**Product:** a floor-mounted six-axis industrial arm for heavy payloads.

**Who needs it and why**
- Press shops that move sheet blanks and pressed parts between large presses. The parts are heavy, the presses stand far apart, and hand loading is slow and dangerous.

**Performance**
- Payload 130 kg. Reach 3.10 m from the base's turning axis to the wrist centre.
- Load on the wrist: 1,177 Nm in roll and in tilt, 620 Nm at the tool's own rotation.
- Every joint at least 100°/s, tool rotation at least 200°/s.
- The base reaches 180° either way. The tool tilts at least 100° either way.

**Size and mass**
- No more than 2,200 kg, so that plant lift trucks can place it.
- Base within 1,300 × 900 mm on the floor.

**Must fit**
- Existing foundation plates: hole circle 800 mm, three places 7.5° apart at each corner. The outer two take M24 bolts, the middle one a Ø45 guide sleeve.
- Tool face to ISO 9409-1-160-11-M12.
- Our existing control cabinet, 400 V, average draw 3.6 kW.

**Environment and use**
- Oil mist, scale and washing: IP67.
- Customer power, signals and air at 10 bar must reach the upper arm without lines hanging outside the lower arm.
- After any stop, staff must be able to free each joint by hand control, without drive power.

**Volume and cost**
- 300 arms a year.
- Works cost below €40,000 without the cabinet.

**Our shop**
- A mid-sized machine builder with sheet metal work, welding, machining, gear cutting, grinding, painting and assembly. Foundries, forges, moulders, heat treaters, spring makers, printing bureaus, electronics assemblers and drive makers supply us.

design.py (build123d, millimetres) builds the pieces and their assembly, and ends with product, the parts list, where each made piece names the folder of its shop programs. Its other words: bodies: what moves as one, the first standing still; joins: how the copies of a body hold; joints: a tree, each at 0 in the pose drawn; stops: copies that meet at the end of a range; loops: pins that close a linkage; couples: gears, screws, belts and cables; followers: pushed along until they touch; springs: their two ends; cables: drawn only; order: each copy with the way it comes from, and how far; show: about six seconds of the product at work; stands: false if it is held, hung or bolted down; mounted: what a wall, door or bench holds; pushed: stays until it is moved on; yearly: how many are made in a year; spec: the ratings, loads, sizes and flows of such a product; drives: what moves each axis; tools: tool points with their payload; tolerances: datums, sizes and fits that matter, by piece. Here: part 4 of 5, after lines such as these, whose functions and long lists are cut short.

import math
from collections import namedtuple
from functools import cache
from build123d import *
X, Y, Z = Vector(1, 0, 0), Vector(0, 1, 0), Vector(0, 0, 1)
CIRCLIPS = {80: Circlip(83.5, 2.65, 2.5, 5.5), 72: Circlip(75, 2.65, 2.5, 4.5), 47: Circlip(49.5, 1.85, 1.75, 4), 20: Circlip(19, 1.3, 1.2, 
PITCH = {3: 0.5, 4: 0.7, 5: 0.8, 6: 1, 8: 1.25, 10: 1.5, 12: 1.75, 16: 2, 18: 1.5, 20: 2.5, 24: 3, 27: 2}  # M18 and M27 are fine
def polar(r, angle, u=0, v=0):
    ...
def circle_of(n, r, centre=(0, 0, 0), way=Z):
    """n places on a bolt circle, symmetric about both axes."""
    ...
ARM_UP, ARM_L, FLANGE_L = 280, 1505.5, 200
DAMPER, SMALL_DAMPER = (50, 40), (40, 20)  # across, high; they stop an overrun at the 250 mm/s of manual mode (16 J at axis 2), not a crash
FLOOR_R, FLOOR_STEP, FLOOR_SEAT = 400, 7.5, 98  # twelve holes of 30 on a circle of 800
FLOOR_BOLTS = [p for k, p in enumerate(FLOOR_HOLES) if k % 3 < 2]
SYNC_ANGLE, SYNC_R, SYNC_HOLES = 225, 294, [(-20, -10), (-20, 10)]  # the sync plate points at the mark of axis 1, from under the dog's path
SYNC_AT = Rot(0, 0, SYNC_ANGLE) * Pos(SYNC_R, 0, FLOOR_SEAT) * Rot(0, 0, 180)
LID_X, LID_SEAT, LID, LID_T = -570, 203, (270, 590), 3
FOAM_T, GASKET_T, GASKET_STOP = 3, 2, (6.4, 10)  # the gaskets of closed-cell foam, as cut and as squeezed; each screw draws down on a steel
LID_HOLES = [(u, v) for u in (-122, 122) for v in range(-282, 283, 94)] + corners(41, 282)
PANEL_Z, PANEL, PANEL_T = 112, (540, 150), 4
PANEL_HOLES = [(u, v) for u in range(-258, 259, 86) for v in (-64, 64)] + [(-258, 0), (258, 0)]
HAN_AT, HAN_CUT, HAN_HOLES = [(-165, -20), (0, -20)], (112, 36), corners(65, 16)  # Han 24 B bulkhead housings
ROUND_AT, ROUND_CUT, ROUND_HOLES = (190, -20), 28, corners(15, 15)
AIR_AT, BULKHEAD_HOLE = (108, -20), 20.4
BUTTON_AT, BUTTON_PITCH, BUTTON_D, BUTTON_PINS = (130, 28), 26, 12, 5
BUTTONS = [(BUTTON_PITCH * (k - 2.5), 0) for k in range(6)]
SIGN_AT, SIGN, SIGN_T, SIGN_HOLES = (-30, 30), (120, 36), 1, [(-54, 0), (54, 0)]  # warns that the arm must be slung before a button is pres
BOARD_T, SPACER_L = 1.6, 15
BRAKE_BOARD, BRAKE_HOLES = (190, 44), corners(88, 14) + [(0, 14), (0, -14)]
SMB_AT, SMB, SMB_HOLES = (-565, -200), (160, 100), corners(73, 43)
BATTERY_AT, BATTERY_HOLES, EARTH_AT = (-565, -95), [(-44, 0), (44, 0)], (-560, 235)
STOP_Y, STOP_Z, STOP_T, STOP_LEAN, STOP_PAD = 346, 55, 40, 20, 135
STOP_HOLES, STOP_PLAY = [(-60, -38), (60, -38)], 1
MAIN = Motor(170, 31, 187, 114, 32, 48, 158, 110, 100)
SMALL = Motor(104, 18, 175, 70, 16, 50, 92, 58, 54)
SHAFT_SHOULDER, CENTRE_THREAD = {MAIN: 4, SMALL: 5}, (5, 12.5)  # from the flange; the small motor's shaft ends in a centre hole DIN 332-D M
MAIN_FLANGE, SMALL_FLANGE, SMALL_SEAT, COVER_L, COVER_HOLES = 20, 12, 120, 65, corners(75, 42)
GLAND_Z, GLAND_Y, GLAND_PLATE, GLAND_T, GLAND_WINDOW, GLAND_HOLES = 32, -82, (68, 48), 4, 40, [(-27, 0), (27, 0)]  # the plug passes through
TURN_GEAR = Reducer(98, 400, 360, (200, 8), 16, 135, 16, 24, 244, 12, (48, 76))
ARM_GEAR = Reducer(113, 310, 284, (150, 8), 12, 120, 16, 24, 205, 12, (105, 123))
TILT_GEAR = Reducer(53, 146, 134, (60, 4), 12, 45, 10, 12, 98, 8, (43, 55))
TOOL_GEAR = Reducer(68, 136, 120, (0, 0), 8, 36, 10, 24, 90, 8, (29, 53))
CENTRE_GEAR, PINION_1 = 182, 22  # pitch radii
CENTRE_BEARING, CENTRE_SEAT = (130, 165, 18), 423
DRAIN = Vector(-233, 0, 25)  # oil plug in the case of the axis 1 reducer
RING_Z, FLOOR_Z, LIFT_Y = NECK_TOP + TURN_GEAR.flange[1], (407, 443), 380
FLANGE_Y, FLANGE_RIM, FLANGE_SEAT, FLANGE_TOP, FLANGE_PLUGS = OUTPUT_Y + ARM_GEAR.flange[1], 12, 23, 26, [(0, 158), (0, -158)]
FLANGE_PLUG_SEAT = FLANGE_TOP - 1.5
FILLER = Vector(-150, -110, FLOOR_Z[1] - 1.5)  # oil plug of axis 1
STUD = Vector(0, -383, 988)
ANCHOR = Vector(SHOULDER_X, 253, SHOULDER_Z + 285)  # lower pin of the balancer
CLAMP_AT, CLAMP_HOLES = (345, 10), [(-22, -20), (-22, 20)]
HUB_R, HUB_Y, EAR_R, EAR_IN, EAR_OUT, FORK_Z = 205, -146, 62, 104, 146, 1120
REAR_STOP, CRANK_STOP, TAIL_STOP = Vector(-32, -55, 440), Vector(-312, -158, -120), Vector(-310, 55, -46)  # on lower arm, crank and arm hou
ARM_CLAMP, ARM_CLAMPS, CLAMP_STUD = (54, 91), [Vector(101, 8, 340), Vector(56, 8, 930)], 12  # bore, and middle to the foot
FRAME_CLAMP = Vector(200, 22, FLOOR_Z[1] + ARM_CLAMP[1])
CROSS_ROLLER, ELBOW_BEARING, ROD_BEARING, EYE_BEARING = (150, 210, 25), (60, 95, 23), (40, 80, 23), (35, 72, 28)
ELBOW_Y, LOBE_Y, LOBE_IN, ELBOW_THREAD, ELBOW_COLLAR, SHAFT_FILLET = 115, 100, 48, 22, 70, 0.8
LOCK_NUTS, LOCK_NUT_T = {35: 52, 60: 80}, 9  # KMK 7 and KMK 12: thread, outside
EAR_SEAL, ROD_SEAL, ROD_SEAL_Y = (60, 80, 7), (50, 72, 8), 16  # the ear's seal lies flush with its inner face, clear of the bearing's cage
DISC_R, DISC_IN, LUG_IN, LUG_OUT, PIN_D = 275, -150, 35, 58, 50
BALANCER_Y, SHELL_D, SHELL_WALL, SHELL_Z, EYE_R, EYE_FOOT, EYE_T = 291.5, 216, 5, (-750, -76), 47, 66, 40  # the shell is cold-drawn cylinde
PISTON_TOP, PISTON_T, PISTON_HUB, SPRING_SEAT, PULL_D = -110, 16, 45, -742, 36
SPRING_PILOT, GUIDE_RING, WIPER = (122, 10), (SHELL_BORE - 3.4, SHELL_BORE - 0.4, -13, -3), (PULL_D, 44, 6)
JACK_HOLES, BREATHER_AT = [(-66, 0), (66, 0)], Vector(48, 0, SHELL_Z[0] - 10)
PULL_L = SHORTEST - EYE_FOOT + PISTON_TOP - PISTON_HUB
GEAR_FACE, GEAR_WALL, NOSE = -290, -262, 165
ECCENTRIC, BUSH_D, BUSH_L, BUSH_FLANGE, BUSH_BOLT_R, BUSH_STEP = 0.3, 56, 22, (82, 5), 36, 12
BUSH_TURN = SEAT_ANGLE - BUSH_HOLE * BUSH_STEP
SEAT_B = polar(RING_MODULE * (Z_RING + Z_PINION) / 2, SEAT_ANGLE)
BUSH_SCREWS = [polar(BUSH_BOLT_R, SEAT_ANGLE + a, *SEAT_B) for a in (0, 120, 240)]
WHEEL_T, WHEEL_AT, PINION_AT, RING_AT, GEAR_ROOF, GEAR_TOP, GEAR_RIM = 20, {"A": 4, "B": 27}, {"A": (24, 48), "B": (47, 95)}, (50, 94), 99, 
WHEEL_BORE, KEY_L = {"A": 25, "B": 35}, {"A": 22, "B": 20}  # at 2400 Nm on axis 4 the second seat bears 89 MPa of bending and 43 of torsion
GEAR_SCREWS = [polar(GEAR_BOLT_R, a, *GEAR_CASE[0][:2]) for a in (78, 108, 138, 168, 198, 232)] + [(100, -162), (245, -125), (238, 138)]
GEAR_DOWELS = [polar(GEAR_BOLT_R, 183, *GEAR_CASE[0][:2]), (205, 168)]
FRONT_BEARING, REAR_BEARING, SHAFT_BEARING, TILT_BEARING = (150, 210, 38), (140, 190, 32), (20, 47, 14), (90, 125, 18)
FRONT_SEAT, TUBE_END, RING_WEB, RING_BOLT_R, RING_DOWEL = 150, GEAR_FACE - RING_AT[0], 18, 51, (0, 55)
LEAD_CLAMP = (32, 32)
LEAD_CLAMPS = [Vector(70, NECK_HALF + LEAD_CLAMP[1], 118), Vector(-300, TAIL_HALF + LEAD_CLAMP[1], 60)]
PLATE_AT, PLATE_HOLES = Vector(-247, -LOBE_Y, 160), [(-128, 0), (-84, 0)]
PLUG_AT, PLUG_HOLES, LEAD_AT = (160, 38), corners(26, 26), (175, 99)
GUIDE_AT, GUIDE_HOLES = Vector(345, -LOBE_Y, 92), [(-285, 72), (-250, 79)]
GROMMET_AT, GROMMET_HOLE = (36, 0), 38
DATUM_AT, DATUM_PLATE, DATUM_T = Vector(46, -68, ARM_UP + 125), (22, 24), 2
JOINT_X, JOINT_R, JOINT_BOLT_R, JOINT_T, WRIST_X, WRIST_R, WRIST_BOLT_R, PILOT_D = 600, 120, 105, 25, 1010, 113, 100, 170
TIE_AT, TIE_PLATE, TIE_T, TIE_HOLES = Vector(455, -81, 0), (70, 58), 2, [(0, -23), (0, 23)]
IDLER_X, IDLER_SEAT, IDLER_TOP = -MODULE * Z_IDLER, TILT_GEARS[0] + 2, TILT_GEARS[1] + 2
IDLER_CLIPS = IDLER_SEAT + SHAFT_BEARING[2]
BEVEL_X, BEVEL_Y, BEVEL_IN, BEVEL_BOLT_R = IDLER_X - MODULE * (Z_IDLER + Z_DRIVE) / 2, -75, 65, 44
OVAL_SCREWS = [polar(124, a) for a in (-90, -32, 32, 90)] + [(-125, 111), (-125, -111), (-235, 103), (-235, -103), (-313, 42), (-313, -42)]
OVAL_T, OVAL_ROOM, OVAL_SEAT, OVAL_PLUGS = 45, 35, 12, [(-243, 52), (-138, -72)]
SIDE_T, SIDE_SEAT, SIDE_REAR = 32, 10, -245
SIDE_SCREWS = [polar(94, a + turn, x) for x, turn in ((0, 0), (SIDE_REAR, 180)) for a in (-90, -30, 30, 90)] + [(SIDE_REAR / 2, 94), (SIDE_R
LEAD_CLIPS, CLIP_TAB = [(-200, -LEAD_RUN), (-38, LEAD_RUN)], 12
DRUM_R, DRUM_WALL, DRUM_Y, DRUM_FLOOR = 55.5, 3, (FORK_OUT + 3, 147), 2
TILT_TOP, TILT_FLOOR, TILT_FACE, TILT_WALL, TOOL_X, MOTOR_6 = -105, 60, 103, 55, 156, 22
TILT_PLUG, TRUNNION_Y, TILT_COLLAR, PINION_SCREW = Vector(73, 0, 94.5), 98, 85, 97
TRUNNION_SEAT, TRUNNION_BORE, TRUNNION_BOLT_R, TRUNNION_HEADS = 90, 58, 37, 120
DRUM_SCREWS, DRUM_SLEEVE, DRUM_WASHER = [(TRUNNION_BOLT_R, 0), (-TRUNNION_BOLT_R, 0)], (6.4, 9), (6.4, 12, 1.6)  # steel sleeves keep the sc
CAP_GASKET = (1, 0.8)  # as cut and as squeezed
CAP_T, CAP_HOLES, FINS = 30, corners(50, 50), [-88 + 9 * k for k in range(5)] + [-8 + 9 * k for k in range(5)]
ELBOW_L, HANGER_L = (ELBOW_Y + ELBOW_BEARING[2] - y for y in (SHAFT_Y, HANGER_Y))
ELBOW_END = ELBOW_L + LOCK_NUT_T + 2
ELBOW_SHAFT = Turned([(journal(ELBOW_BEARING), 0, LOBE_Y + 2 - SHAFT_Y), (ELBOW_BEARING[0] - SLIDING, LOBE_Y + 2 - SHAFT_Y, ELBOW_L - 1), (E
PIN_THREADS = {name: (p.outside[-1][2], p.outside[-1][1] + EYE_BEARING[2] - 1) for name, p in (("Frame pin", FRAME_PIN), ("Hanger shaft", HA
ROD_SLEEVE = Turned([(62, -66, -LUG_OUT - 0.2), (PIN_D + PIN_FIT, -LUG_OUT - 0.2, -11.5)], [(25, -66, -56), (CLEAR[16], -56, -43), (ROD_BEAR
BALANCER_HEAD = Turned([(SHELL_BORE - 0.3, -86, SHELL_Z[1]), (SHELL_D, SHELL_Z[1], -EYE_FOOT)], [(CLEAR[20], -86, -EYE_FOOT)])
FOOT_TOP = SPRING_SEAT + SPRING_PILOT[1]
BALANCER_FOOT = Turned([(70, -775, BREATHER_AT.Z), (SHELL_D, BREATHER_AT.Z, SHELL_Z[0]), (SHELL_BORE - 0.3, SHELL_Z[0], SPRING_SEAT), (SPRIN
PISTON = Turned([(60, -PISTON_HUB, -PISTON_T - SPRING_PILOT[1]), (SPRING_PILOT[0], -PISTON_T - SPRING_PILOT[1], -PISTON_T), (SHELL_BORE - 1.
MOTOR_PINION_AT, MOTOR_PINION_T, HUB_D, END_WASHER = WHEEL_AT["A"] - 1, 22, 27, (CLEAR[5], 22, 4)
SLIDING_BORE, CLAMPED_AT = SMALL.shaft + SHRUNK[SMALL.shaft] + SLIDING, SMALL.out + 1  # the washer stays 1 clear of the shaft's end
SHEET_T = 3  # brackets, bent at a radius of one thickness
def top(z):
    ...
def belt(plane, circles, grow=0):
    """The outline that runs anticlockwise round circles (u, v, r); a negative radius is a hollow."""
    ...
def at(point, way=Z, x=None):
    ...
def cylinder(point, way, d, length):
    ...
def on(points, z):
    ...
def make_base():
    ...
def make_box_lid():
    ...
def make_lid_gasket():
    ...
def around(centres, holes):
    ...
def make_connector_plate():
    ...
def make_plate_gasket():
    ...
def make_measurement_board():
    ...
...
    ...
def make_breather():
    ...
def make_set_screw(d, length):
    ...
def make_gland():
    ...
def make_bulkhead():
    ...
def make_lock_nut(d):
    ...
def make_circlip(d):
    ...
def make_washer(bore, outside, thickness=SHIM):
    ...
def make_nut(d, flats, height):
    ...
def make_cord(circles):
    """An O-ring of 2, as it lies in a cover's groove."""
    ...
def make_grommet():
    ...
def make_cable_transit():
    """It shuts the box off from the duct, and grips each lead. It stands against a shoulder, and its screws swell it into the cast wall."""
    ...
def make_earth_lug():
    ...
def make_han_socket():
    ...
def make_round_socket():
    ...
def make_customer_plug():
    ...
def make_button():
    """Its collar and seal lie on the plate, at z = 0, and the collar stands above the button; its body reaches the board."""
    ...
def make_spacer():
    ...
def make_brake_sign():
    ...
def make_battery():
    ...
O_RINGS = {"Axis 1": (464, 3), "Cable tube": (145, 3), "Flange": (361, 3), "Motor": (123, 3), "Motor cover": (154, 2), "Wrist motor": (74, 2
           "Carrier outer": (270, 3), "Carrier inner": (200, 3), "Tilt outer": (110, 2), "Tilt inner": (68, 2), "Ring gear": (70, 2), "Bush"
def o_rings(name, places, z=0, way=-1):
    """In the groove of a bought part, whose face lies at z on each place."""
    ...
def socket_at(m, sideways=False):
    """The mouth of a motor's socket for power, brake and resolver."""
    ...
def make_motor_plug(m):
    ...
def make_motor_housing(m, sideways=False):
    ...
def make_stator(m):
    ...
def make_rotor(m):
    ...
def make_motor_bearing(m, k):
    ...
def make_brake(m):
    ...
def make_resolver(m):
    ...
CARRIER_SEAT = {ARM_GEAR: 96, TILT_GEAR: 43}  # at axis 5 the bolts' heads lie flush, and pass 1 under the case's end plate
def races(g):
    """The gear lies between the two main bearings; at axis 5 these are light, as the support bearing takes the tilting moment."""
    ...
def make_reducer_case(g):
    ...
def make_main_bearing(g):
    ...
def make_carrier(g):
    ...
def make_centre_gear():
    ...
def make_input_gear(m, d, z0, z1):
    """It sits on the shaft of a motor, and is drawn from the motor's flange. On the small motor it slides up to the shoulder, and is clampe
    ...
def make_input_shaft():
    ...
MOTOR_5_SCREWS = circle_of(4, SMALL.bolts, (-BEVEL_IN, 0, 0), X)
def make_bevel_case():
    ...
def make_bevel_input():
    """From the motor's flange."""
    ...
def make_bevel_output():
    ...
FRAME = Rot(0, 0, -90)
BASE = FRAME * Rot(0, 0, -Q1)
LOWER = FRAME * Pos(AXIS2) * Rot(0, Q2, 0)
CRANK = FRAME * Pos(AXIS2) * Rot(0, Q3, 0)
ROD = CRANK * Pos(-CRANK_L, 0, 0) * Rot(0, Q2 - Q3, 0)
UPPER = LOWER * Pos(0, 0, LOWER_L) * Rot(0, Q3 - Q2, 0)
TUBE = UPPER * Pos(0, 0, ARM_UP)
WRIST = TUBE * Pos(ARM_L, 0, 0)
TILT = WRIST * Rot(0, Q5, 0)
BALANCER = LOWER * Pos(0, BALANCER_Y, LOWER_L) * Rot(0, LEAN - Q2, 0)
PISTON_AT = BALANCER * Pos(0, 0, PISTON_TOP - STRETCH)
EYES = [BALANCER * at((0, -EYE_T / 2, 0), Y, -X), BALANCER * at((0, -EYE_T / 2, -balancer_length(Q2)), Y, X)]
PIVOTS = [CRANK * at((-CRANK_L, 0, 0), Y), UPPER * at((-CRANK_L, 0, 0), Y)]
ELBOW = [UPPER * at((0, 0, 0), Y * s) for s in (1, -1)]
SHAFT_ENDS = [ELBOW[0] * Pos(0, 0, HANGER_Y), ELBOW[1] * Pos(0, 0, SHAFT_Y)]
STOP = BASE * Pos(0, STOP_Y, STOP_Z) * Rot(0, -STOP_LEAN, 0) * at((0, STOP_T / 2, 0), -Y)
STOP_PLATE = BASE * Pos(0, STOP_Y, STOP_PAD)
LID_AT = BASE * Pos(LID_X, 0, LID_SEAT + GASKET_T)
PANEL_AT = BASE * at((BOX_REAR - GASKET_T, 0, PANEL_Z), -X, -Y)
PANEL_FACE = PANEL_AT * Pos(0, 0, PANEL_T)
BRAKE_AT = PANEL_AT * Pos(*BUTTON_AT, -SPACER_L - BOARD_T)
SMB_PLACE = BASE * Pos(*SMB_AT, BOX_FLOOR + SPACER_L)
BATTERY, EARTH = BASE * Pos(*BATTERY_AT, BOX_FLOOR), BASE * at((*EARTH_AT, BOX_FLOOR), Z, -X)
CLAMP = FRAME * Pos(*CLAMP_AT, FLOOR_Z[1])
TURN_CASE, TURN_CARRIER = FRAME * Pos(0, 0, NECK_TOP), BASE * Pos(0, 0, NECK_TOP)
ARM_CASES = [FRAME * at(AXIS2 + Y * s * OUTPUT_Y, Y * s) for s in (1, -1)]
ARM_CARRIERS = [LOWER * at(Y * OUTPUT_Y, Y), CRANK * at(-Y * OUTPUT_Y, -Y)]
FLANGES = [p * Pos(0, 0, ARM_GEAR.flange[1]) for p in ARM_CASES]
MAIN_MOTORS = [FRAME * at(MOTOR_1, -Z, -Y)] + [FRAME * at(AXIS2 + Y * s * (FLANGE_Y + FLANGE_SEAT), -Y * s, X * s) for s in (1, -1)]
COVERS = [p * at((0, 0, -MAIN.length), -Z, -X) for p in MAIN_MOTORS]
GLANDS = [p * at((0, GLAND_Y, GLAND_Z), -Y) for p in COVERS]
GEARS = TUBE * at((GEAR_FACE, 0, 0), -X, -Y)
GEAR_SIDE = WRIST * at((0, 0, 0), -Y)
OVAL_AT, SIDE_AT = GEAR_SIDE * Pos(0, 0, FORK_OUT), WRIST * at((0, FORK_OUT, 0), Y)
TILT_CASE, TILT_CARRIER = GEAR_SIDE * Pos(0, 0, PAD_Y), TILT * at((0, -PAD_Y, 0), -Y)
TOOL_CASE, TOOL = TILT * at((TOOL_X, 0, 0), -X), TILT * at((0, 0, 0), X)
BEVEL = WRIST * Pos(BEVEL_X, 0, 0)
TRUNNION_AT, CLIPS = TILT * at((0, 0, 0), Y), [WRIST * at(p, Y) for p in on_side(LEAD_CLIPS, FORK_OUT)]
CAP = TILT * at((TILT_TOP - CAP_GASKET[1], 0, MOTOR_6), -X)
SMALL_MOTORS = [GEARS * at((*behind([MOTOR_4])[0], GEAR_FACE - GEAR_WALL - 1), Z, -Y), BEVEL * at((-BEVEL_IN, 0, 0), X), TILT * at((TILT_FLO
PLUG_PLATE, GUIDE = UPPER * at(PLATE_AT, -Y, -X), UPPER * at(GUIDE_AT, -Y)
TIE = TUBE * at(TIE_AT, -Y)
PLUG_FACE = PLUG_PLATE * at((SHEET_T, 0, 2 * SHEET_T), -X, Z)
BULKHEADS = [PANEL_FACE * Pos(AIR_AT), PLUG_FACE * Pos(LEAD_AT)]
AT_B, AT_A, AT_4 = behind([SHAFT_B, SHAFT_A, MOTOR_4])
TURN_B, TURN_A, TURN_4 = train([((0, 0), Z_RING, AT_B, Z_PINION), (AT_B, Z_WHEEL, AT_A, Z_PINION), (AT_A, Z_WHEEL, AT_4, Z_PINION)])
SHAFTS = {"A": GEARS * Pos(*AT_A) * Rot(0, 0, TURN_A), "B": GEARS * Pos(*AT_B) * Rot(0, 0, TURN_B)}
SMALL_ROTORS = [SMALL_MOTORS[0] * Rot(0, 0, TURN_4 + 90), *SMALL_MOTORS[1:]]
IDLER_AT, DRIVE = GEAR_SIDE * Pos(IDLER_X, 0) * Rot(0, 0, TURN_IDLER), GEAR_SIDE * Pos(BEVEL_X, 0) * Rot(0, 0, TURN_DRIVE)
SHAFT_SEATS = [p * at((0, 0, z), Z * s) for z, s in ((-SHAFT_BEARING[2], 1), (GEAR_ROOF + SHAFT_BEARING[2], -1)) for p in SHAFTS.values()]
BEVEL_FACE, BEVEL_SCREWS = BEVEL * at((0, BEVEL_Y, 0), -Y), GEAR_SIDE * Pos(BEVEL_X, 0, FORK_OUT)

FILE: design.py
GROMMET = GUIDE * at((2 * SHEET_T, 0, 2 * SHEET_T), -X, Z) * Pos(GROMMET_AT)
SOCKETS = [p * socket_at(MAIN) for p in MAIN_MOTORS] + [p * socket_at(SMALL, k == 2) for k, p in enumerate(SMALL_MOTORS)]
BUSHES = [GEARS * at((*behind([SEAT_B])[0], z), Z * s, Vector(polar(1, 180 - BUSH_TURN))) for z, s in ((-BUSH_L, 1), (BUSH_SEAT, -1))]
COVER_PINS = [Vector(p) for p in on(behind(GEAR_DOWELS), -10)]
STRAP_AT = Vector(330, -162, 38)


def each(places, piece, z=0):
    return [p * Pos(0, 0, z) * piece for p in places]


def screws(places, points, z, d, length, way=Z):
    """Socket screws whose heads bear at z on each place."""
    return [place * at((u, v, z), way) * make_screw(d, length) for place in (places if isinstance(places, list) else [places]) for u, v in points]


def screw_ring(places, n, r, z, d, length, way=Z):
    return screws(places, flat_circle(n, r), z, d, length, way)


def main_bearings(places, g):
    return [p * Pos(0, 0, z) * make_main_bearing(g) for p in places for z in (races(g)[0] + 0.1, races(g)[2])]


if __name__ == "__main__":
    assembly = Compound(children=[
        BASE * make_base(),  # Base-1
        *[BASE * Pos(p) * make_washer(25, 44, 4) for p in FLOOR_BOLTS],  # Floor washer
        *screws(BASE, [p[:2] for p in FLOOR_BOLTS], FLOOR_SEAT + 4, 24, FLOOR_SEAT + 4),  # Floor bolt
        LID_AT * Pos(0, 0, -GASKET_T) * make_lid_gasket(),  # Lid gasket-1
        LID_AT * make_box_lid(),  # Box lid-1
        *screws(LID_AT, LID_HOLES, LID_T, 6, 16),  # Lid screw
        PANEL_AT * Pos(0, 0, -GASKET_T) * make_plate_gasket(),  # Plate gasket-1
        PANEL_AT * make_connector_plate(),  # Connector plate-1
        *screws(PANEL_AT, PANEL_HOLES, PANEL_T, 6, 16),  # Plate screw
        *each([LID_AT * Pos(p) for p in LID_HOLES] + [PANEL_AT * Pos(p) for p in PANEL_HOLES], make_washer(*GASKET_STOP, GASKET_T), -GASKET_T),  # Gasket stop
        PANEL_FACE * Pos(HAN_AT[0]) * make_han_socket(),  # Motor power socket-1
        PANEL_FACE * Pos(HAN_AT[1]) * make_han_socket(),  # Customer socket-1
        PANEL_FACE * Pos(ROUND_AT) * make_round_socket(),  # Measurement socket-1
        *each(BULKHEADS, make_bulkhead()),  # Hose fitting
        *o_rings("Bulkhead", BULKHEADS, 0, 1),  # Bulkhead O-ring
        *each([PANEL_AT * Pos(AIR_AT), PLUG_FACE * Pos(*LEAD_AT, -SHEET_T)], make_nut(20, 26, 6), -6),  # Fitting nut
        *screws(PANEL_FACE, around(HAN_AT, HAN_HOLES) + around([ROUND_AT], ROUND_HOLES), 4, 4, 8),  # Socket screw
        *[PANEL_AT * at((*p, 0), -Z) * make_spacer() for p in around([BUTTON_AT], BRAKE_HOLES)],  # Board spacer
        *[SMB_PLACE * Pos(*p, -SPACER_L) * make_spacer() for p in SMB_HOLES],  # Board spacer
        BRAKE_AT * make_brake_board(),  # Brake release board-1
        *[PANEL_FACE * Pos(p) * make_button() for p in around([BUTTON_AT], BUTTONS)],  # Brake button
        *[PANEL_AT * Pos(*p, -2) * make_nut(BUTTON_D, 14, 2) for p in around([BUTTON_AT], BUTTONS)],  # Button nut
        PANEL_FACE * Pos(SIGN_AT) * make_brake_sign(),  # Brake sign-1
        *screws(PANEL_FACE, around([SIGN_AT], SIGN_HOLES), SIGN_T, 4, 8),  # Sign screw
        SMB_PLACE * make_measurement_board(),  # Measurement board-1
        *screws(BRAKE_AT, BRAKE_HOLES, 0, 4, 8, -Z),  # Board screw
        *screws(SMB_PLACE, SMB_HOLES, BOARD_T, 4, 8),  # Board screw
        BATTERY * make_battery(),  # Battery pack-1
        *screws(BATTERY, BATTERY_HOLES, 2, 4, 8),  # Battery screw
        EARTH * make_earth_lug(),  # Earth lug-1
        *screws(EARTH, [(0, 0)], 1.5, 8, 12),  # Earth screw
        BASE * make_cable_transit(),  # Cable transit-1
        STOP * make_stop_lever(),  # Stop lever-1
        BASE * at((0, 301, STOP_Z), Y) * make_stop_pin(),  # Stop pin-1
        STOP_PLATE * make_stop_plate(),  # Stop plate-1
        *screws(STOP_PLATE, STOP_HOLES, SHEET_T, 6, 12),  # Stop plate screw
        BASE * SYNC_AT * make_sync_plate(),  # Sync plate-1
        *screws(BASE * SYNC_AT, SYNC_HOLES, SHEET_T, 6, 12),  # Sync plate screw
        TURN_CARRIER * Pos(0, 0, -16) * make_cable_tube(),  # Cable tube-1
        *o_rings("Cable tube", [TURN_CARRIER], -TURN_GEAR.pilot[1], 1),  # Cable tube O-ring
        *o_rings("Axis 1", [TURN_CASE], TURN_GEAR.flange[1]),  # Axis 1 O-ring
        TURN_CARRIER * make_carrier(TURN_GEAR),  # Axis 1 carrier-1
        TURN_CASE * make_reducer_case(TURN_GEAR),  # Axis 1 reducer case-1
        *main_bearings([TURN_CASE], TURN_GEAR),  # Axis 1 main bearing
        TURN_CASE * make_centre_gear(),  # Axis 1 centre gear-1
        FRAME * at(Z * CENTRE_SEAT, -Z) * make_outer_ring(CENTRE_BEARING),  # Centre bearing outer-1
        FRAME * at(Z * CENTRE_SEAT, -Z) * make_inner_ring(CENTRE_BEARING),  # Centre bearing inner-1
        MAIN_MOTORS[0] * make_input_gear(MAIN, 2 * PINION_1, 98, 122),  # Axis 1 pinion-1
        *screw_ring(TURN_CARRIER, TURN_GEAR.bolts, TURN_GEAR.bolt_r, -35, 16, 60, -Z),  # Base bolt
        *screw_ring(TURN_CASE, TURN_GEAR.screws, TURN_GEAR.screw_r, TURN_GEAR.flange[0], 12, 50, -Z),  # Frame screw
        FRAME * make_frame(),  # Frame-1
        FRAME * Pos(0, 0, FLOOR_Z[1] - 12) * make_lip_seal(110, 140, 12),  # Cable tube seal-1
        *each([FRAME * at(ANCHOR, Y), FRAME * at(STUD, -Y)], make_frame_pin()),  # Frame pin
        CLAMP * make_harness_bracket(),  # Harness bracket-1
        *screws(CLAMP, CLAMP_HOLES, SHEET_T, 8, 16),  # Harness screw
        CLAMP * make_edge_guard(),  # Edge guard-1
        *each(ARM_CASES, make_reducer_case(ARM_GEAR)),  # Shoulder reducer case
        *each(ARM_CARRIERS, make_carrier(ARM_GEAR)),  # Shoulder carrier

        *main_bearings(ARM_CASES, ARM_GEAR),  # Shoulder main bearing
        *each(MAIN_MOTORS[1:], make_input_gear(MAIN, 59, 52, 76)),  # Shoulder input gear
        *screw_ring(ARM_CARRIERS, ARM_GEAR.bolts, ARM_GEAR.bolt_r, CARRIER_SEAT[ARM_GEAR], 16, 120),  # Carrier bolt
        *o_rings("Carrier outer", ARM_CARRIERS, 0, 1),  # Carrier outer O-ring
        *o_rings("Carrier inner", ARM_CARRIERS, 0, 1),  # Carrier inner O-ring
        *o_rings("Flange", FLANGES),  # Flange O-ring
        *each(FLANGES, make_shoulder_flange()),  # Shoulder flange
        *screw_ring(FLANGES, ARM_GEAR.screws, ARM_GEAR.screw_r, FLANGE_RIM, 12, 50),  # Shoulder screw
        *[f * Pos(*p, FLANGE_PLUG_SEAT) * make_oil_plug() for f in FLANGES for p in FLANGE_PLUGS],  # Oil plug
        *o_rings("Motor", MAIN_MOTORS),  # Motor O-ring
        *each(MAIN_MOTORS, make_motor_housing(MAIN)),  # Main motor housing
        *each(MAIN_MOTORS, make_stator(MAIN)),  # Main stator
        *each(MAIN_MOTORS, make_rotor(MAIN)),  # Main rotor
        *each(MAIN_MOTORS, make_motor_bearing(MAIN, 0)),  # Main motor front bearing
        *each(MAIN_MOTORS, make_motor_bearing(MAIN, 1)),  # Main motor rear bearing
        *each(MAIN_MOTORS, make_brake(MAIN)),  # Main brake
        *each(MAIN_MOTORS, make_resolver(MAIN)),  # Main resolver
        *screw_ring(MAIN_MOTORS, 4, MAIN.bolts, -MAIN_FLANGE, 12, 35, -Z),  # Motor screw
        *o_rings("Motor cover", COVERS),  # Motor cover O-ring
        *each(COVERS, make_motor_cover()),  # Motor cover
        *screws(COVERS, COVER_HOLES, COVER_L - 27, 6, 50),  # Motor cover screw
        *each(GLANDS, make_gland()),  # Cable gland
        *screws(GLANDS, GLAND_HOLES, GLAND_T, 5, 12),  # Gland screw
        *each(SOCKETS[:3], make_motor_plug(MAIN)),  # Main motor plug
        LOWER * make_lower_arm(),  # Lower arm-1
        *each([LOWER * LUG_FACE, FRAME * BACK_STOP, CRANK * at(CRANK_STOP, -Z), LOWER * at(REAR_STOP, -X)], make_damper(*DAMPER)),  # Damper
        *each([LOWER * p for p in TAIL_DAMPERS], make_damper(*SMALL_DAMPER)),  # Small damper
        *[LOWER * at(p, Z, Y) * make_cable_clamp(*ARM_CLAMP) for p in ARM_CLAMPS],  # Harness clamp
        FRAME * at(FRAME_CLAMP, X, -Z) * make_cable_clamp(*ARM_CLAMP),  # Harness clamp-3
        LOWER * at(Y * HUB_Y, Y) * make_outer_ring(CROSS_ROLLER),  # Cross roller outer-1
        CRANK * at(Y * HUB_Y, Y) * make_inner_ring(CROSS_ROLLER),  # Cross roller inner-1
        CRANK * at(Y * HUB_Y, -Y) * make_washer(150.3, 180),  # Crank shim-1
        CRANK * make_crank(),  # Crank-1
        ROD * make_parallel_rod(),  # Parallel rod-1
        *each(PIVOTS, make_outer_ring(ROD_BEARING), -ROD_BEARING[2] / 2),  # Rod bearing outer
        *each(PIVOTS, make_inner_ring(ROD_BEARING), -ROD_BEARING[2] / 2),  # Rod bearing inner
        *each(PIVOTS, make_circlip(80), ROD_BEARING[2] / 2 + 0.05),  # Rod circlip
        *each(PIVOTS, make_lip_seal(PIN_D, ROD_BEARING[1], 13), ROD_SEAL_Y),  # Rod seal
        *each([p * Rot(180, 0, 0) for p in PIVOTS], make_lip_seal(*ROD_SEAL), ROD_SEAL_Y),  # Small rod seal
        *each(PIVOTS, make_rod_pin()),  # Rod pin
        *each(PIVOTS, make_rod_sleeve()),  # Rod sleeve
        *screws(PIVOTS, [(0, 0)], ROD_SLEEVE.inside[0][2], 16, 35, -Z),  # Rod screw
        *each(ELBOW, make_outer_ring(ELBOW_BEARING), ELBOW_Y),  # Elbow bearing outer
        *each(ELBOW, make_one_rib_ring(ELBOW_BEARING), ELBOW_Y),  # Elbow bearing inner
        *each(ELBOW, make_lip_seal(*EAR_SEAL), EAR_IN),  # Ear seal
        SHAFT_ENDS[0] * make_hanger_shaft(),  # Hanger shaft-1
        SHAFT_ENDS[1] * make_elbow_shaft(),  # Elbow shaft-1
        SHAFT_ENDS[1] * Pos(0, 0, ELBOW_L) * make_lock_nut(ELBOW_BEARING[0]),  # Elbow nut-1
        *screws(SHAFT_ENDS, [(0, 0)], ELBOW_SHAFT.inside[0][2], 16, 70),  # Elbow screw
        ELBOW[0] * Pos(0, 0, EAR_OUT - 8) * make_lip_seal(ELBOW_COLLAR, ELBOW_BEARING[1], 8),  # Elbow seal-1
        ELBOW[1] * Pos(0, 0, EAR_OUT) * make_elbow_cap(),  # Elbow cap-1
        *each(EYES, make_balancer_eye()),  # Balancer eye
        *each(EYES, make_outer_ring(EYE_BEARING), (EYE_T - EYE_BEARING[2]) / 2),  # Eye bearing outer
        *each(EYES, make_inner_ring(EYE_BEARING), (EYE_T - EYE_BEARING[2]) / 2),  # Eye bearing inner
        *each(EYES, make_circlip(72), EYE_RING + 0.05),  # Circlip
        *each(EYES, make_lock_nut(EYE_BEARING[0]), EYE_RING),  # Lock nut
        BALANCER * make_balancer_head(),  # Balancer head-1
        *screws(BALANCER, [(0, 0)], BALANCER_HEAD.outside[0][1], 20, 45, -Z),  # Eye screw
        BALANCER * make_balancer_shell(),  # Balancer shell-1
        BALANCER * make_balancer_foot(),  # Balancer foot-1
        BALANCER * Pos(0, 0, FOOT_TOP) * make_guide_bush(),  # Guide bush-1
        BALANCER * Pos(0, 0, BALANCER_FOOT.outside[0][1]) * make_washer(*WIPER),  # Rod wiper-1
        BALANCER * at(BREATHER_AT, -Z) * make_breather(),  # Breather-1
        *[BALANCER * Pos(*p, -EYE_FOOT) * make_set_screw(12, 12) for p in JACK_HOLES],  # Balancer plug
        BALANCER * Pos(0, 0, SPRING_SEAT) * make_spring("outer"),  # Outer spring-1
        BALANCER * Pos(0, 0, SPRING_SEAT) * make_spring("inner"),  # Inner spring-1
        PISTON_AT * make_piston(),  # Piston-1
        PISTON_AT * built(ring(*GUIDE_RING)),  # Guide ring-1
        *screws(PISTON_AT, [(0, 0)], PISTON.inside[0][2], 20, 50),  # Piston screw
        PISTON_AT * Pos(0, 0, -PISTON_HUB) * make_pull_rod(),  # Pull rod-1
        PISTON_AT * Pos(0, 0, 25 - PISTON_HUB - PULL_L) * built(cylinder((0, 0, 0), -Z, 20, 50)),  # Eye stud-1
        UPPER * make_arm_housing(),  # Arm housing-1
        PLUG_PLATE * make_plug_bracket(),  # Plug bracket-1
        GUIDE * make_cable_guide(),  # Cable guide-1
        GROMMET * make_grommet(),  # Grommet-1
        UPPER * at(DATUM_AT, -Y) * make_datum_plate(),  # Datum plate-1
        *screws(UPPER * at(DATUM_AT, -Y), [(0, 0)], DATUM_T, 5, 10),  # Datum plate screw
        *[UPPER * at(p, X, -Y) * make_cable_clamp(*LEAD_CLAMP) for p in LEAD_CLAMPS],  # Lead clamp
        UPPER * at(STRAP_AT - X * 10, X) * make_washer(19, 22, 20),  # Hose strap-1
        *screws(PLUG_PLATE, PLATE_HOLES, SHEET_T, 8, 12),  # Bracket screw
        *screws(GUIDE, GUIDE_HOLES, SHEET_T, 8, 12),  # Bracket screw
        PLUG_FACE * Pos(PLUG_AT) * make_customer_plug(),  # Customer plug-1
        *screws(PLUG_FACE, around([PLUG_AT], PLUG_HOLES), 5, 4, 12),  # Plug screw
        *[PLUG_FACE * Pos(*p, -SHEET_T - 3.2) * make_nut(4, 7, 3.2) for p in around([PLUG_AT], PLUG_HOLES)],  # Plug nut
        TUBE * at((FRONT_SEAT, 0, 0), -X) * make_outer_ring(FRONT_BEARING),  # Front bearing outer-1
        TUBE * at((FRONT_SEAT, 0, 0), -X) * make_inner_ring(FRONT_BEARING),  # Front bearing inner-1
        TUBE * at((GEAR_FACE, 0, 0), X) * make_outer_ring(REAR_BEARING),  # Rear bearing outer-1
        TUBE * at((GEAR_FACE, 0, 0), X) * make_inner_ring(REAR_BEARING),  # Rear bearing inner-1
        TUBE * at((FRONT_SEAT, 0, 0), X) * make_lip_seal(170, FRONT_BEARING[1], NOSE - FRONT_SEAT),  # Tube seal-1
        TUBE * make_arm_tube(),  # Arm tube-1
        TIE * make_tie_plate(),  # Tie plate-1
        *screws(TIE, TIE_HOLES, TIE_T, 5, 10),  # Tie plate screw
        GEARS * make_washer(140.3, 170),  # Tube shim-1
        GEARS * make_ring_gear(),  # Ring gear-1
        *o_rings("Ring gear", [GEARS], RING_AT[0]),  # Ring gear O-ring
        *screw_ring(GEARS, 8, RING_BOLT_R, RING_AT[0] + RING_WEB, 12, 35),  # Ring gear screw
        GEARS * at((*RING_DOWEL, RING_AT[0] - 12), Z, Vector(RING_DOWEL)) * make_diamond_pin(10, 24, 12),  # Ring gear diamond pin-1
        GEARS * Pos(0, 0, RING_AT[0]) * make_cable_sleeve(),  # Cable sleeve-1
        SHAFTS["A"] * make_pinion_shaft("A"),  # First pinion shaft-1
        SHAFTS["B"] * make_pinion_shaft("B"),  # Second pinion shaft-1
        SHAFTS["A"] * Pos(0, 0, WHEEL_AT["A"]) * make_wheel("A"),  # Gear wheel-1
        SHAFTS["B"] * Pos(0, 0, WHEEL_AT["B"]) * make_wheel("B"),  # Second gear wheel-1
        SHAFTS["A"] * at(PINION_SHAFT_CUTS["A"][0].places[0], X) * make_key(WHEEL_BORE["A"], KEY_L["A"]),  # Wheel key-1
        SHAFTS["B"] * at(PINION_SHAFT_CUTS["B"][0].places[0], X) * make_key(WHEEL_BORE["B"], KEY_L["B"]),  # Second wheel key-1
        *each(BUSHES, make_eccentric_bush()),  # Eccentric bush
        *o_rings("Bush", BUSHES, 0, 1),  # Bush O-ring
        *screws(GEARS, behind(BUSH_SCREWS), -BUSH_L - BUSH_FLANGE[1], 4, 16, -Z),  # Bush screw
        *screws(GEARS, behind(BUSH_SCREWS), BUSH_SEAT + BUSH_FLANGE[1], 4, 16),  # Bush screw
        *each(SHAFT_SEATS, make_outer_ring(SHAFT_BEARING)),  # Pinion bearing outer
        *each(SHAFT_SEATS, make_one_rib_ring(SHAFT_BEARING)),  # Pinion bearing inner
        GEARS * Pos(*AT_4, MOTOR_PINION_AT) * Rot(0, 0, TURN_4) * make_motor_pinion(),  # Motor pinion-1
        *each(SMALL_MOTORS[::2], make_washer(*END_WASHER), CLAMPED_AT),  # Shaft end washer
        *screws(SMALL_MOTORS[::2], [(0, 0)], CLAMPED_AT + END_WASHER[2], CENTRE_THREAD[0], 16),  # Shaft end screw
        GEARS * Pos(COVER_PINS[0]) * make_dowel(8, 16),  # Cover dowel-1
        GEARS * at(COVER_PINS[1], Z, COVER_PINS[1] - COVER_PINS[0]) * make_diamond_pin(8, 16, -COVER_PINS[1].Z),  # Cover diamond pin-1
        GEARS * make_cord(GEAR_CORD),  # Gear cover O-ring-1
        GEARS * make_gear_cover(),  # Gear cover-1
        *screws(GEARS, behind(GEAR_SCREWS), GEAR_RIM, 8, 25),  # Gear cover screw
        GEARS * Pos(0, 0, GEAR_TOP - 10) * make_lip_seal(70, 90, 10),  # Sleeve seal-1
        *[GEARS * Pos(*p, GEAR_PLUG_SEAT) * make_oil_plug() for p in GEAR_PLUGS],  # Oil plug
        *each(SMALL_MOTORS[:2], make_motor_housing(SMALL)),  # Wrist motor housing
        SMALL_MOTORS[2] * make_motor_housing(SMALL, True),  # Axis 6 motor housing-1
        *each(SOCKETS[3:], make_motor_plug(SMALL)),  # Wrist motor plug
        *each(SMALL_MOTORS, make_stator(SMALL)),  # Wrist stator
        *each(SMALL_ROTORS, make_rotor(SMALL)),  # Wrist rotor
        *each(SMALL_MOTORS, make_motor_bearing(SMALL, 0)),  # Wrist motor front bearing
        *each(SMALL_MOTORS, make_motor_bearing(SMALL, 1)),  # Wrist motor rear bearing
        *each(SMALL_MOTORS, make_brake(SMALL)),  # Wrist brake
        *each(SMALL_MOTORS, make_resolver(SMALL)),  # Wrist resolver
        *o_rings("Wrist motor", SMALL_MOTORS),  # Wrist motor O-ring
        *screw_ring(SMALL_MOTORS[:2], 4, SMALL.bolts, -SMALL_FLANGE, 6, 25, -Z),  # Wrist motor screw
        *screw_ring(SMALL_MOTORS[2], 4, SMALL.bolts, -SMALL_FLANGE, 6, 20, -Z),  # Axis 6 motor screw
        *[TUBE * at((x - 12, *p), X) * make_dowel(10, 24) for x, p in ((JOINT_X, JOINT_DOWEL), (WRIST_X, WRIST_DOWEL))],  # Flange dowel
        TUBE * make_arm_extender(),  # Arm extender-1
        *screw_ring(TUBE * at((JOINT_X, 0, 0), -X), 8, JOINT_BOLT_R, JOINT_T, 12, 40),  # Extender screw
        *screw_ring(TUBE * at((WRIST_X, 0, 0), -X), 8, WRIST_BOLT_R, 20, 10, 35),  # Wrist screw
        WRIST * make_wrist_housing(),  # Wrist housing-1
        BEVEL * make_bevel_case(),  # Bevel gearbox case-1
        SMALL_MOTORS[1] * make_bevel_input(),  # Bevel input gear-1
        DRIVE * make_bevel_output(),  # Bevel output gear-1
        *o_rings("Bevel gearbox", [BEVEL_FACE]),  # Bevel gearbox O-ring
        *[BEVEL_SCREWS * Pos(p) * make_washer(8.5, 13.4) for p in flat_circle(4, BEVEL_BOLT_R)],  # Gearbox screw seal
        *screw_ring(BEVEL_SCREWS, 4, BEVEL_BOLT_R, 1, 8, 65),  # Bevel gearbox screw
        DRIVE * make_drive_pinion(),  # Drive pinion-1
        *screws(DRIVE, [(0, 0)], PINION_SCREW, 6, 70),  # Pinion screw
        DRIVE * at(DRIVE_PINION_CUTS[0].places[0], X) * make_key(20, DRIVE_PINION_CUTS[0].d[1]),  # Pinion key-1
        IDLER_AT * make_idler_pin(),  # Idler pin-1
        IDLER_AT * make_idler(),  # Idler-1
        IDLER_AT * Pos(0, 0, IDLER_SEAT) * make_outer_ring(SHAFT_BEARING),  # Idler bearing outer-1
        IDLER_AT * Pos(0, 0, IDLER_SEAT) * make_inner_ring(SHAFT_BEARING),  # Idler bearing inner-1
        IDLER_AT * Pos(0, 0, IDLER_CLIPS + 0.05) * make_circlip(47),  # Idler circlip-1
        IDLER_AT * Pos(0, 0, IDLER_CLIPS + 0.05) * make_circlip(20),  # Pin circlip-1
        *o_rings("Axis 5", [TILT_CASE], TILT_GEAR.flange[0], 1),  # Axis 5 O-ring
        GEAR_SIDE * make_tilt_wheel(),  # Tilt wheel-1
        TILT_CASE * make_reducer_case(TILT_GEAR),  # Axis 5 reducer case-1
        TILT_CARRIER * make_carrier(TILT_GEAR),  # Axis 5 carrier-1
        *o_rings("Tilt outer", [TILT_CARRIER], 0, 1),  # Tilt outer O-ring
        *o_rings("Tilt inner", [TILT_CARRIER], 0, 1),  # Tilt inner O-ring
        *main_bearings([TILT_CASE], TILT_GEAR),  # Axis 5 main bearing
        TILT_CASE * make_input_shaft(),  # Axis 5 input shaft-1
        *screw_ring(TILT_CASE, TILT_GEAR.screws, TILT_GEAR.screw_r, TILT_GEAR.flange[1], 8, 25),  # Axis 5 case screw
        *screw_ring(TILT_CARRIER, TILT_GEAR.bolts, TILT_GEAR.bolt_r, CARRIER_SEAT[TILT_GEAR], TILT_GEAR.bolt, 60),  # Axis 5 carrier bolt
        OVAL_AT * make_cord(OVAL_CORD),  # Wrist cover O-ring-1
        OVAL_AT * make_wrist_cover(),  # Wrist cover-1
        *screws(OVAL_AT, OVAL_SCREWS, OVAL_SEAT, 8, 20),  # Wrist cover screw
        *[OVAL_AT * Pos(*p, OVAL_T - 2) * make_oil_plug() for p in OVAL_PLUGS],  # Oil plug
        SIDE_AT * Pos(0, 0, -TILT_BEARING[2]) * make_outer_ring(TILT_BEARING),  # Support bearing outer-1
        SIDE_AT * Pos(0, 0, -TILT_BEARING[2]) * make_inner_ring(TILT_BEARING),  # Support bearing inner-1
        TRUNNION_AT * make_trunnion(),  # Trunnion-1
        *screw_ring(TRUNNION_AT, 6, TRUNNION_BOLT_R, TRUNNION_HEADS, 6, 40),  # Trunnion screw
        TRUNNION_AT * make_lead_drum(),  # Lead drum-1
        *each([TRUNNION_AT * Pos(p) for p in DRUM_SCREWS], make_washer(*DRUM_SLEEVE, DRUM_FLOOR), DRUM_Y[0]),  # Drum sleeve
        *each([TRUNNION_AT * Pos(p) for p in DRUM_SCREWS], make_washer(*DRUM_WASHER), DRUM_Y[0] + DRUM_FLOOR),  # Drum washer
        *screws(TRUNNION_AT, DRUM_SCREWS, DRUM_Y[0] + DRUM_FLOOR + DRUM_WASHER[2], 6, 12),  # Drum screw
        *each(CLIPS, make_lead_clip()),  # Lead clip
        *screws(CLIPS, [(CLIP_TAB, 0)], 1, 4, 8),  # Clip screw
        SIDE_AT * make_cord(SIDE_CORD),  # Side cover O-ring-1
        SIDE_AT * make_side_cover(),  # Side cover-1
        *screws(SIDE_AT, SIDE_SCREWS, SIDE_SEAT, 6, 20),  # Side cover screw
        TILT * make_tilt_housing(),  # Tilt housing-1
        TILT * at(TILT_PLUG) * make_oil_plug(),  # Oil plug-9
        FRAME * at(FILLER) * make_oil_plug(),  # Oil plug-10
        TURN_CASE * at(DRAIN, -X) * make_oil_plug(),  # Oil plug-11
        CAP * Pos(0, 0, -CAP_GASKET[1]) * make_cap_gasket(),  # Cap gasket-1
        CAP * make_tilt_cap(),  # Tilt cap-1
        *screws(CAP, CAP_HOLES, 20, 5, 30),  # Cap screw
        *o_rings("Axis 6", [TOOL_CASE], TOOL_GEAR.flange[1]),  # Axis 6 O-ring
        TOOL_CASE * make_reducer_case(TOOL_GEAR),  # Axis 6 reducer case-1
        TOOL_CASE * make_carrier(TOOL_GEAR),  # Axis 6 carrier-1
        *main_bearings([TOOL_CASE], TOOL_GEAR),  # Axis 6 main bearing
        SMALL_MOTORS[2] * make_input_gear(SMALL, 31, 28, CLAMPED_AT),  # Axis 6 input gear-1
        *screw_ring(TOOL_CASE, TOOL_GEAR.screws, TOOL_GEAR.screw_r, TOOL_GEAR.flange[0], 8, 35, -Z),  # Axis 6 case screw
        TOOL * make_tool_flange(),  # Tool flange-1
        *[TOOL * at((*p, TOOL_X - 12), Z, Z.cross(Vector(p))) * make_spring_pin(10, 24) for p in TOOL_DOWELS],  # Flange spring pin
        *screw_ring(TOOL, TOOL_GEAR.bolts, TOOL_GEAR.bolt_r, FLANGE_L - 19, 10, 40),  # Tool flange screw
    ])


# ======== The product
def spot(place, *p):
    return [round(v, 3) for v in (place * Pos(*p or (0, 0, 0))).position]


def way(place, v=Z):
    return [round(c, 6) for c in (place * Pos(v)).position - place.position]


def c(name, last=1, first=1):
    return [f"{name}-{k}" for k in range(first, last + 1)]


def one(k, *names):
    return [f"{name}-{k}" for name in names]

ORANGE, IRON, ALLOY = "#e8591a paint", "ductile iron", "aluminium A356"
MADE = {
    (IRON, ORANGE): "Base, Frame, Shoulder flange, Lower arm, Crank, Parallel rod, Arm housing, Arm tube, Arm extender, Wrist housing, Tilt housing",
    (ALLOY, ORANGE): "Motor cover, Gear cover, Wrist cover, Side cover, Tilt cap",
    ("aluminium 6061-T6", ORANGE): "Elbow cap",
    ("structural steel S355", ORANGE): "Balancer eye, Balancer head, Balancer shell, Balancer foot",
    ("structural steel S355", "zinc steel"): "Stop lever",
    ("alloy steel 42CrMo4", ORANGE): "Frame pin, Hanger shaft, Rod pin, Rod sleeve",
    ("alloy steel 42CrMo4", "blackened steel"): "Stop pin, Elbow shaft, Idler pin, Trunnion, Tool flange",
    ("case-hardening steel 16MnCr5", "steel"): "Ring gear, Gear wheel, Second gear wheel, First pinion shaft, Second pinion shaft, Motor pinion, Drive pinion, Idler, Tilt wheel",
    ("steel C45", "steel"): "Cable sleeve",
    ("steel C45", ORANGE): "Eccentric bush",
    ("hardened shaft steel", "chrome"): "Pull rod",
    ("cast iron", "cast iron"): "Piston",
    ("phosphor bronze", "bronze"): "Guide bush",
    ("spring steel", "blackened steel"): "Outer spring, Inner spring",
    ("aluminium 6061-T6", "#3a3a38 aluminium"): "Cable tube",
    ("mild steel S235", "zinc steel"): "Box lid, Connector plate, Cable guide, Sync plate, Datum plate",
    ("mild steel S235", "black paint"): "Stop plate, Plug bracket, Tie plate",
    ("mild steel S235", ORANGE): "Harness bracket",
    ("PA12", "black plastic"): "Lead drum",
    ("foam", "black rubber"): "Lid gasket, Plate gasket",
    ("rubber NBR", "black rubber"): "Cap gasket",
    ("FR4", "green plastic"): "Measurement board, Brake release board",
}
# Screws are of class 12.9 and go in with threadlocker; in holes that break into oil or into the base's box, with thread sealant.
SCREWS = {
    "blackened steel": {"Lid screw": "M6x16", "Plate screw": "M6x16", "Socket screw": "M4x8", "Board screw": "M4x8", "Battery screw": "M4x8", "Sign screw": "M4x8", "Stop plate screw": "M6x12", "Base bolt": "M16x60", "Harness screw": "M8x16",
                        "Carrier bolt": "M16x120", "Elbow screw": "M16x70", "Eye screw": "M20x45", "Piston screw": "M20x50", "Bracket screw": "M8x12", "Plug screw": "M4x12", "Ring gear screw": "M12x35",
                        "Axis 6 motor screw": "M6x20", "Wrist motor screw": "M6x25", "Bevel gearbox screw": "M8x65", "Axis 5 case screw": "M8x25", "Axis 5 carrier bolt": "M10x60", "Tool flange screw": "M10x40",
                        "Tie plate screw": "M5x10", "Pinion screw": "M6x70", "Shaft end screw": "M5x16", "Trunnion screw": "M6x40", "Drum screw": "M6x12", "Clip screw": "M4x8", "Sync plate screw": "M6x12", "Datum plate screw": "M5x10"},
    "zinc steel": {"Earth screw": "M8x12"},
    ORANGE: {"Frame screw": "M12x50", "Shoulder screw": "M12x50", "Motor screw": "M12x35", "Motor cover screw": "M6x50", "Rod screw": "M16x35", "Gear cover screw": "M8x25", "Extender screw": "M12x40",
             "Wrist screw": "M10x35", "Wrist cover screw": "M8x20", "Side cover screw": "M6x20", "Cap screw": "M5x30", "Axis 6 case screw": "M8x35", "Gland screw": "M5x12", "Bush screw": "M4x16"}}


def thread(d, start, end, male=False, pitch=None):
    return {"male": male, "d": d, "pitch": pitch or PITCH[d], "from": list(start), "to": list(end)}


def holes(points, d, z0, z1):
    return [thread(d, (*p, z0), (*p, z1)) for p in points]


def bought(what, finish, material, grams, threads=None):
    return {"bought": what, "finish": finish, "material": material, "grams": grams} | ({"threads": threads} if threads else {})


def unit(what, parts):
    return {name: bought(what, *rest) for name, rest in parts.items()}


def bearing(name, what, grams):
    return unit(what, {f"{name} outer": ("steel", "steel", round(0.78 * grams)), f"{name} inner": ("steel", "steel", round(0.22 * grams))})


def motor(name, what, grams, threads=None, shaft_threads=None):
    parts = {"motor housing": (ORANGE, "aluminium", threads), "stator": ("copper", "steel"), "rotor": ("steel", "steel", shaft_threads), "motor front bearing": ("steel", "steel"), "motor rear bearing": ("steel", "steel"),
             "brake": ("blackened steel", "steel"), "resolver": ("brass", "steel")}
    return unit(what, {f"{name} {k}": (*v[:2], g, *v[2:]) for (k, v), g in zip(parts.items(), grams)})


def motor_parts(name, k):
    case = "Axis 6 motor housing-1" if (name, k) == ("Wrist", 3) else f"{name} motor housing-{k}"
    return [case] + one(k, *(f"{name} {part}" for part in ("stator", "motor front bearing", "motor rear bearing", "brake", "resolver")))


STEEL = ("steel", "steel")
PIECES = {name: {"folder": name.lower().replace(" ", "_"), "material": material, "finish": finish} for (material, finish), names in MADE.items() for name in names.split(", ")}
PIECES |= {name: PIECES[name] | {"threads": [thread(EYE_BEARING[0], (0, 0, z0), (0, 0, z1), True, 1.5)]} for name, (z0, z1) in PIN_THREADS.items()}
PIECES["Elbow shaft"] |= {"threads": [thread(ELBOW_BEARING[0], (0, 0, ELBOW_END), (0, 0, ELBOW_L - 1), True, 2)]}
PIECES |= {name: {"bought": f"ISO4762 {size}", "finish": finish} for finish, names in SCREWS.items() for name, size in names.items()}
PIECES |= {
    **motor("Main", "AC servo motor 5.5 kW 400 V, IP67, 1.25 Nm/A, 30 Nm at standstill, 17.5 Nm at 3000 rpm, 75 Nm peak, to 4500 rpm, with resolver, PTC and 24 V brake of 60 Nm", (6000, 9500, 4600, 290, 200, 3000, 250), holes(COVER_HOLES, 6, -MAIN.length, 16 - MAIN.length)),
    **motor("Wrist", "AC servo motor 2.5 kW 400 V, IP67, 8 Nm, 24 Nm peak, to 4500 rpm, with resolver, PTC and 24 V brake of 12 Nm", (2000, 3300, 1200, 70, 40, 1200, 130),
            shaft_threads=holes([(0, 0)], CENTRE_THREAD[0], SMALL.out, SMALL.out - CENTRE_THREAD[1])),
    **unit("hollow cycloidal reducer 207:1, 4900 Nm, 12250 Nm peak, 510 across", {"Axis 1 reducer case": (ORANGE, "steel", 42000, [thread(18, DRAIN, DRAIN + X * 12)]),
                                                             "Axis 1 carrier": (ORANGE, "steel", 72000, holes(flat_circle(TURN_GEAR.bolts, TURN_GEAR.bolt_r), 16, 0, 32)),
                                                             "Axis 1 main bearing": (*STEEL, 3000), "Axis 1 centre gear": (*STEEL, 17000), "Axis 1 pinion": (*STEEL, 1100)}),
    **unit("cycloidal reducer 201:1, 5390 Nm, 13470 Nm peak, 444 across", {"Shoulder reducer case": (ORANGE, "steel", 31000), "Shoulder carrier": (*STEEL, 50000), "Shoulder main bearing": (*STEEL, 1700), "Shoulder input gear": (*STEEL, 800)}),
    **unit("flat cycloidal reducer 71:1, 1220 Nm, 3060 Nm peak, 216 across", {"Axis 5 reducer case": (*STEEL, 4700), "Axis 5 carrier": (*STEEL, 5500), "Axis 5 main bearing": (*STEEL, 150), "Axis 5 input shaft": (*STEEL, 280)}),
    **unit("cycloidal reducer 105:1, 780 Nm, 1960 Nm peak, 198 across", {"Axis 6 reducer case": (ORANGE, "steel", 5000), "Axis 6 carrier": (*STEEL, 5800, holes(flat_circle(TOOL_GEAR.bolts, TOOL_GEAR.bolt_r), 10, 0, 20)),
                                                     "Axis 6 main bearing": (*STEEL, 270), "Axis 6 input gear": (*STEEL, 160)}),
    **unit("spiral bevel gearbox 1:1, 40 Nm, sealed", {"Bevel gearbox case": ("aluminium", "aluminium", 1900, [thread(8, p, p + Y * 18) for p in circle_of(4, BEVEL_BOLT_R, (0, BEVEL_Y, 0), Y)] + [thread(6, p, p + X * 14) for p in MOTOR_5_SCREWS]),
                                               "Bevel input gear": (*STEEL, 210), "Bevel output gear": (*STEEL, 380, holes([(0, 0)], 6, 39, 24))}),
    **bearing("Cross roller", "cross roller bearing CRBH 15025 UU C2, with rings in one piece, 150 x 210 x 25", 3200),
    **bearing("Rod bearing", "spherical roller bearing 22208, 40 x 80 x 23", 530),
    **bearing("Eye bearing", "sealed spherical roller bearing BS2-2207-2RS, 35 x 72 x 28", 520),
    **bearing("Elbow bearing", "taper roller bearing 32012, 60 x 95 x 23", 600),
    **bearing("Front bearing", "taper roller bearing 32930, 150 x 210 x 38", 3900),
    **bearing("Rear bearing", "taper roller bearing 32928, 140 x 190 x 32", 2500),
    **bearing("Support bearing", "ball bearing 61918-2RS C3, 90 x 125 x 18", 590),
    **bearing("Centre bearing", "ball bearing 61826 C3, 130 x 165 x 18", 800),
    **bearing("Pinion bearing", "cylindrical roller bearing NJ 204 E C3, 20 x 47 x 14", 110),
    **bearing("Idler bearing", "ball bearing 6204 C3, 20 x 47 x 14", 110),
    **{name: bought(f"radial lip seal DIN 3760 {size}", "black rubber", "rubber NBR", grams) for name, size, grams in (
        ("Cable tube seal", "110 x 140 x 12", 90), ("Rod seal", "50 x 80 x 13", 45), ("Small rod seal", "50 x 72 x 8", 25), ("Elbow seal", "70 x 95 x 8", 35), ("Ear seal", "60 x 80 x 7", 25),
        ("Tube seal", "170 x 210 x 15", 200), ("Sleeve seal", "70 x 90 x 10", 35))},
    **{f"{name} O-ring": {"bought": f"ORING {bore}x{cord}", "material": "rubber NBR"} for name, (bore, cord) in O_RINGS.items()},
    **{f"{name} O-ring": bought(f"O-ring of 2 mm cord, {(length := belt(top(0), path).outer_wire().length):.0f} round", "black rubber", "rubber NBR", round(length / 250))
       for name, path in (("Gear cover", GEAR_CORD), ("Wrist cover", OVAL_CORD), ("Side cover", SIDE_CORD))},
    "Gearbox screw seal": bought("bonded sealing washer 8.5 x 13.4 x 1", "zinc steel", "steel", 0.6),
    **{name: bought(f"shim ring DIN 988, {size} x 1", *STEEL, grams) for name, size, grams in (("Crank shim", "150 x 180", 60), ("Tube shim", "140 x 170", 57))},
    **{name: bought(f"circlip DIN {472 if CIRCLIPS[d].band > 0 else 471}, {d} x {CIRCLIPS[d].thickness}", "blackened steel", "spring steel", grams)
       for name, d, grams in (("Rod circlip", 80, 22), ("Circlip", 72, 18), ("Idler circlip", 47, 6), ("Pin circlip", 20, 1))},
    "Plug nut": {"bought": "ISO4032 M4"},
    "Flange dowel": {"bought": "ISO2338 10x24"}, "Cover dowel": {"bought": "ISO2338 8x16"}, "Eye stud": {"bought": "ROD M20x50"},
    **{name: bought(f"diamond locating pin {size}, hardened and ground, its head 0.02 under size", *STEEL, grams) for name, size, grams in (("Cover diamond pin", "8 p6 x 16", 5), ("Ring gear diamond pin", "10 p6 x 24", 12))},
    "Flange spring pin": bought("slotted spring pin ISO 8752, heavy duty, 10 x 24", "blackened steel", "spring steel", 9),
    "Wheel key": bought("parallel key DIN 6885 A 8 x 7 x 22", *STEEL, 9), "Second wheel key": bought("parallel key DIN 6885 A 10 x 8 x 20", *STEEL, 11),
    "Pinion key": bought("parallel key DIN 6885 A 6 x 6 x 28", *STEEL, 8),
    "Floor bolt": bought("floor bolt M24 x 140, class 8.8", "blackened steel", "steel", 540, [thread(24, (0, 0, -80), (0, 0, -FLOOR_SEAT - 4), True)]),  # it goes 38 on into the foundation, and is drawn only down to it
    "Shaft end washer": bought("hardened shaft end washer 5.5 x 22 x 4, 45 HRC", "blackened steel", "steel", 11),
    "Floor washer": bought("washer 25 x 44 x 4", "blackened steel", "steel", 32),
    "Gasket stop": bought("spacer ring 6.4 x 10 x 2", "steel", "stainless steel", 0.7),
    "Drum sleeve": bought("spacer ring 6.4 x 9 x 2", "steel", "stainless steel", 0.5), "Drum washer": bought("washer ISO 7089, 6.4 x 12 x 1.6", "zinc steel", "steel", 1),
    "Lock nut": bought("self-locking shaft nut KMK 7, M35 x 1.5", ORANGE, "steel", 70, [thread(35, (0, 0, 0), (0, 0, LOCK_NUT_T), False, 1.5)]),
    "Elbow nut": bought("self-locking shaft nut KMK 12, M60 x 2", *STEEL, 150, [thread(60, (0, 0, 0), (0, 0, LOCK_NUT_T), False, 2)]),
    "Cable transit": bought("split expanding cable transit 160 x 99 for 15 leads, with pressure plates, for rough openings, IP67", "black rubber", "rubber EPDM", 520),
    "Grommet": bought("grommet 32 x 38 x 3", "black rubber", "rubber EPDM", 8),
    "Earth lug": bought("earth ring terminal M8 for 6 mm2", "copper", "copper", 5),
    "Oil plug": bought("oil plug M18 x 1.5 x 9 with hexagon socket and seal", ORANGE, "steel", 28, [thread(18, (0, 0, 0), (0, 0, -9), True)]),
    **{name: bought(f"polyurethane buffer {d} x {h} with stud M10", "black rubber", "rubber", grams, [thread(10, (0, 0, 0), (0, 0, -15), True)]) for name, (d, h), grams in (("Damper", DAMPER, 140), ("Small damper", SMALL_DAMPER, 60))},
    **{name: bought(f"hinged cable clamp {bore}, lined with rubber, swivelling on a post with stud M8", "zinc steel", "steel", grams, [thread(8, (foot, 0, 0), (foot + CLAMP_STUD, 0, 0), True)])
       for name, (bore, foot), grams in (("Harness clamp", ARM_CLAMP, 150), ("Lead clamp", LEAD_CLAMP, 55))},
    "Lead clip": bought("screw-on cable clip for leads of 9 and 5.5, lined with rubber", "zinc steel", "steel", 6),
    "Edge guard": bought("clip-on edge guard for 3 mm sheet, 56 long", "black rubber", "rubber EPDM", 7),
    "Hose strap": bought("hook-and-loop strap, 20 wide", "black rubber", "nylon webbing", 3) | {"flexible": True},
    "Main motor plug": bought("keyed flat latching plug for power (4 x 30 A, 60 A peak, 600 V), brake, PTC and resolver", "black plastic", "PA6", 30),
    "Wrist motor plug": bought("keyed flat latching plug for power (4 x 20 A, 600 V), brake, PTC and resolver, IP67", "black plastic", "PA6", 16),
    "Guide ring": bought("piston guide strip 10 x 1.5, PTFE with bronze, 640 long", "#5a4630 plastic", "PTFE", 29) | {"flexible": True},
    "Rod wiper": bought("rod wiper 36 x 44 x 6", "black rubber", "rubber NBR", 6),
    "Breather": bought("membrane breather M12, IP67", "nickel", "brass", 14, [thread(12, (0, 0, 0), (0, 0, -10), True)]),
    "Balancer plug": {"bought": "ISO4026 M12x12", "finish": ORANGE},
    "Cable gland": bought("flanged cable gland 68 x 48 with its seal and a two-hole insert, IP67", ORANGE, "aluminium", 60),
    "Hose fitting": bought("bulkhead fitting M20 x 1.5 for a 12.5 mm hose, 16 bar, with an O-ring groove in its collar, IP67", "nickel", "brass", 60, [thread(20, (0, 0, 0), (0, 0, -14), True, 1.5)]),
    "Fitting nut": bought("bulkhead nut M20 x 1.5", "nickel", "brass", 12, [thread(20, (0, 0, 0), (0, 0, 6), False, 1.5)]),
    "Motor power socket": bought("keyed connector Han 24 B, modular, 40 A 690 V, in its bulkhead housing with flange gasket, IP67", "dark grey paint", "aluminium", 380),
    "Customer socket": bought("keyed connector Han 24 B, modular, 16 A 600 V, in its bulkhead housing with flange gasket, IP67", "grey paint", "aluminium", 380),
    "Measurement socket": bought("keyed round connector, 12 poles, with square flange and its gasket, IP67", "nickel", "brass", 70),
    "Customer plug": bought("keyed connector Han Compact, 16 A 600 V, with hood and gland", "dark grey paint", "aluminium", 420),
    "Brake button": bought("panel push button M12 x 0.75, IP67, with guard collar, seal and two board pins 5 apart, 28 V 5 A", "black plastic", "PA6", 5, [thread(12, (0, 0, 0), (0, 0, -10), True, 0.75)]),  # a shorted brake lead draws the whole rail through it
    "Brake sign": bought("engraved warning sign 120 x 36 x 1, with warning triangle and the words: Sling the arm first. A pressed button lets its joint fall", "#f2c200 paint", "aluminium", 12),
    "Button nut": bought("panel nut M12 x 0.75", "nickel", "brass", 1, [thread(12, (0, 0, 0), (0, 0, 2), False, 0.75)]),
    "Board spacer": bought("hexagon spacer M4 x 15, male and female", "brass", "brass", 5, [thread(4, (0, 0, 0), (0, 0, -4), True), thread(4, (0, 0, SPACER_L), (0, 0, 5))]),
    "Battery pack": bought("lithium battery pack 7.2 V 17 Ah, not rechargeable, with fuse and plug", "black plastic", "ABS", 260),
}
PIECES["Axis 6 motor housing"] = PIECES["Wrist motor housing"]  # the same motor, with its socket on the side

BODIES = {
    "base": ["Base-1"],
    "stop lever": ["Stop lever-1"],
    "frame": [*one(1, "Frame", "Axis 1 reducer case", "Cable tube seal", "Harness bracket", "Centre bearing outer", "Axis 1 O-ring"), *c("Oil plug", 11, 10), *c("Motor cover O-ring", 3),
              *c("Axis 1 main bearing", 2), *c("Frame screw", 24), *c("Frame pin", 2), *c("Harness screw", 2), *c("Shoulder reducer case", 2),
              *c("Shoulder main bearing", 4), *c("Flange O-ring", 2), *c("Shoulder flange", 2), *c("Shoulder screw", 48), *c("Oil plug", 4), *c("Motor O-ring", 3), *[n for k in (1, 2, 3) for n in motor_parts("Main", k)],
              *c("Motor screw", 12), *c("Motor cover", 3), *c("Motor cover screw", 12), *c("Cable gland", 3), *c("Gland screw", 6), *c("Main motor plug", 3), "Edge guard-1", "Harness clamp-3", *one(2, "Eye bearing inner", "Lock nut", "Damper")],
    "centre gear": one(1, "Axis 1 centre gear", "Centre bearing inner"),
    "rotor 1": one(1, "Main rotor", "Axis 1 pinion"),
    "rotor 2": ["Main rotor-2", "Shoulder input gear-1"],
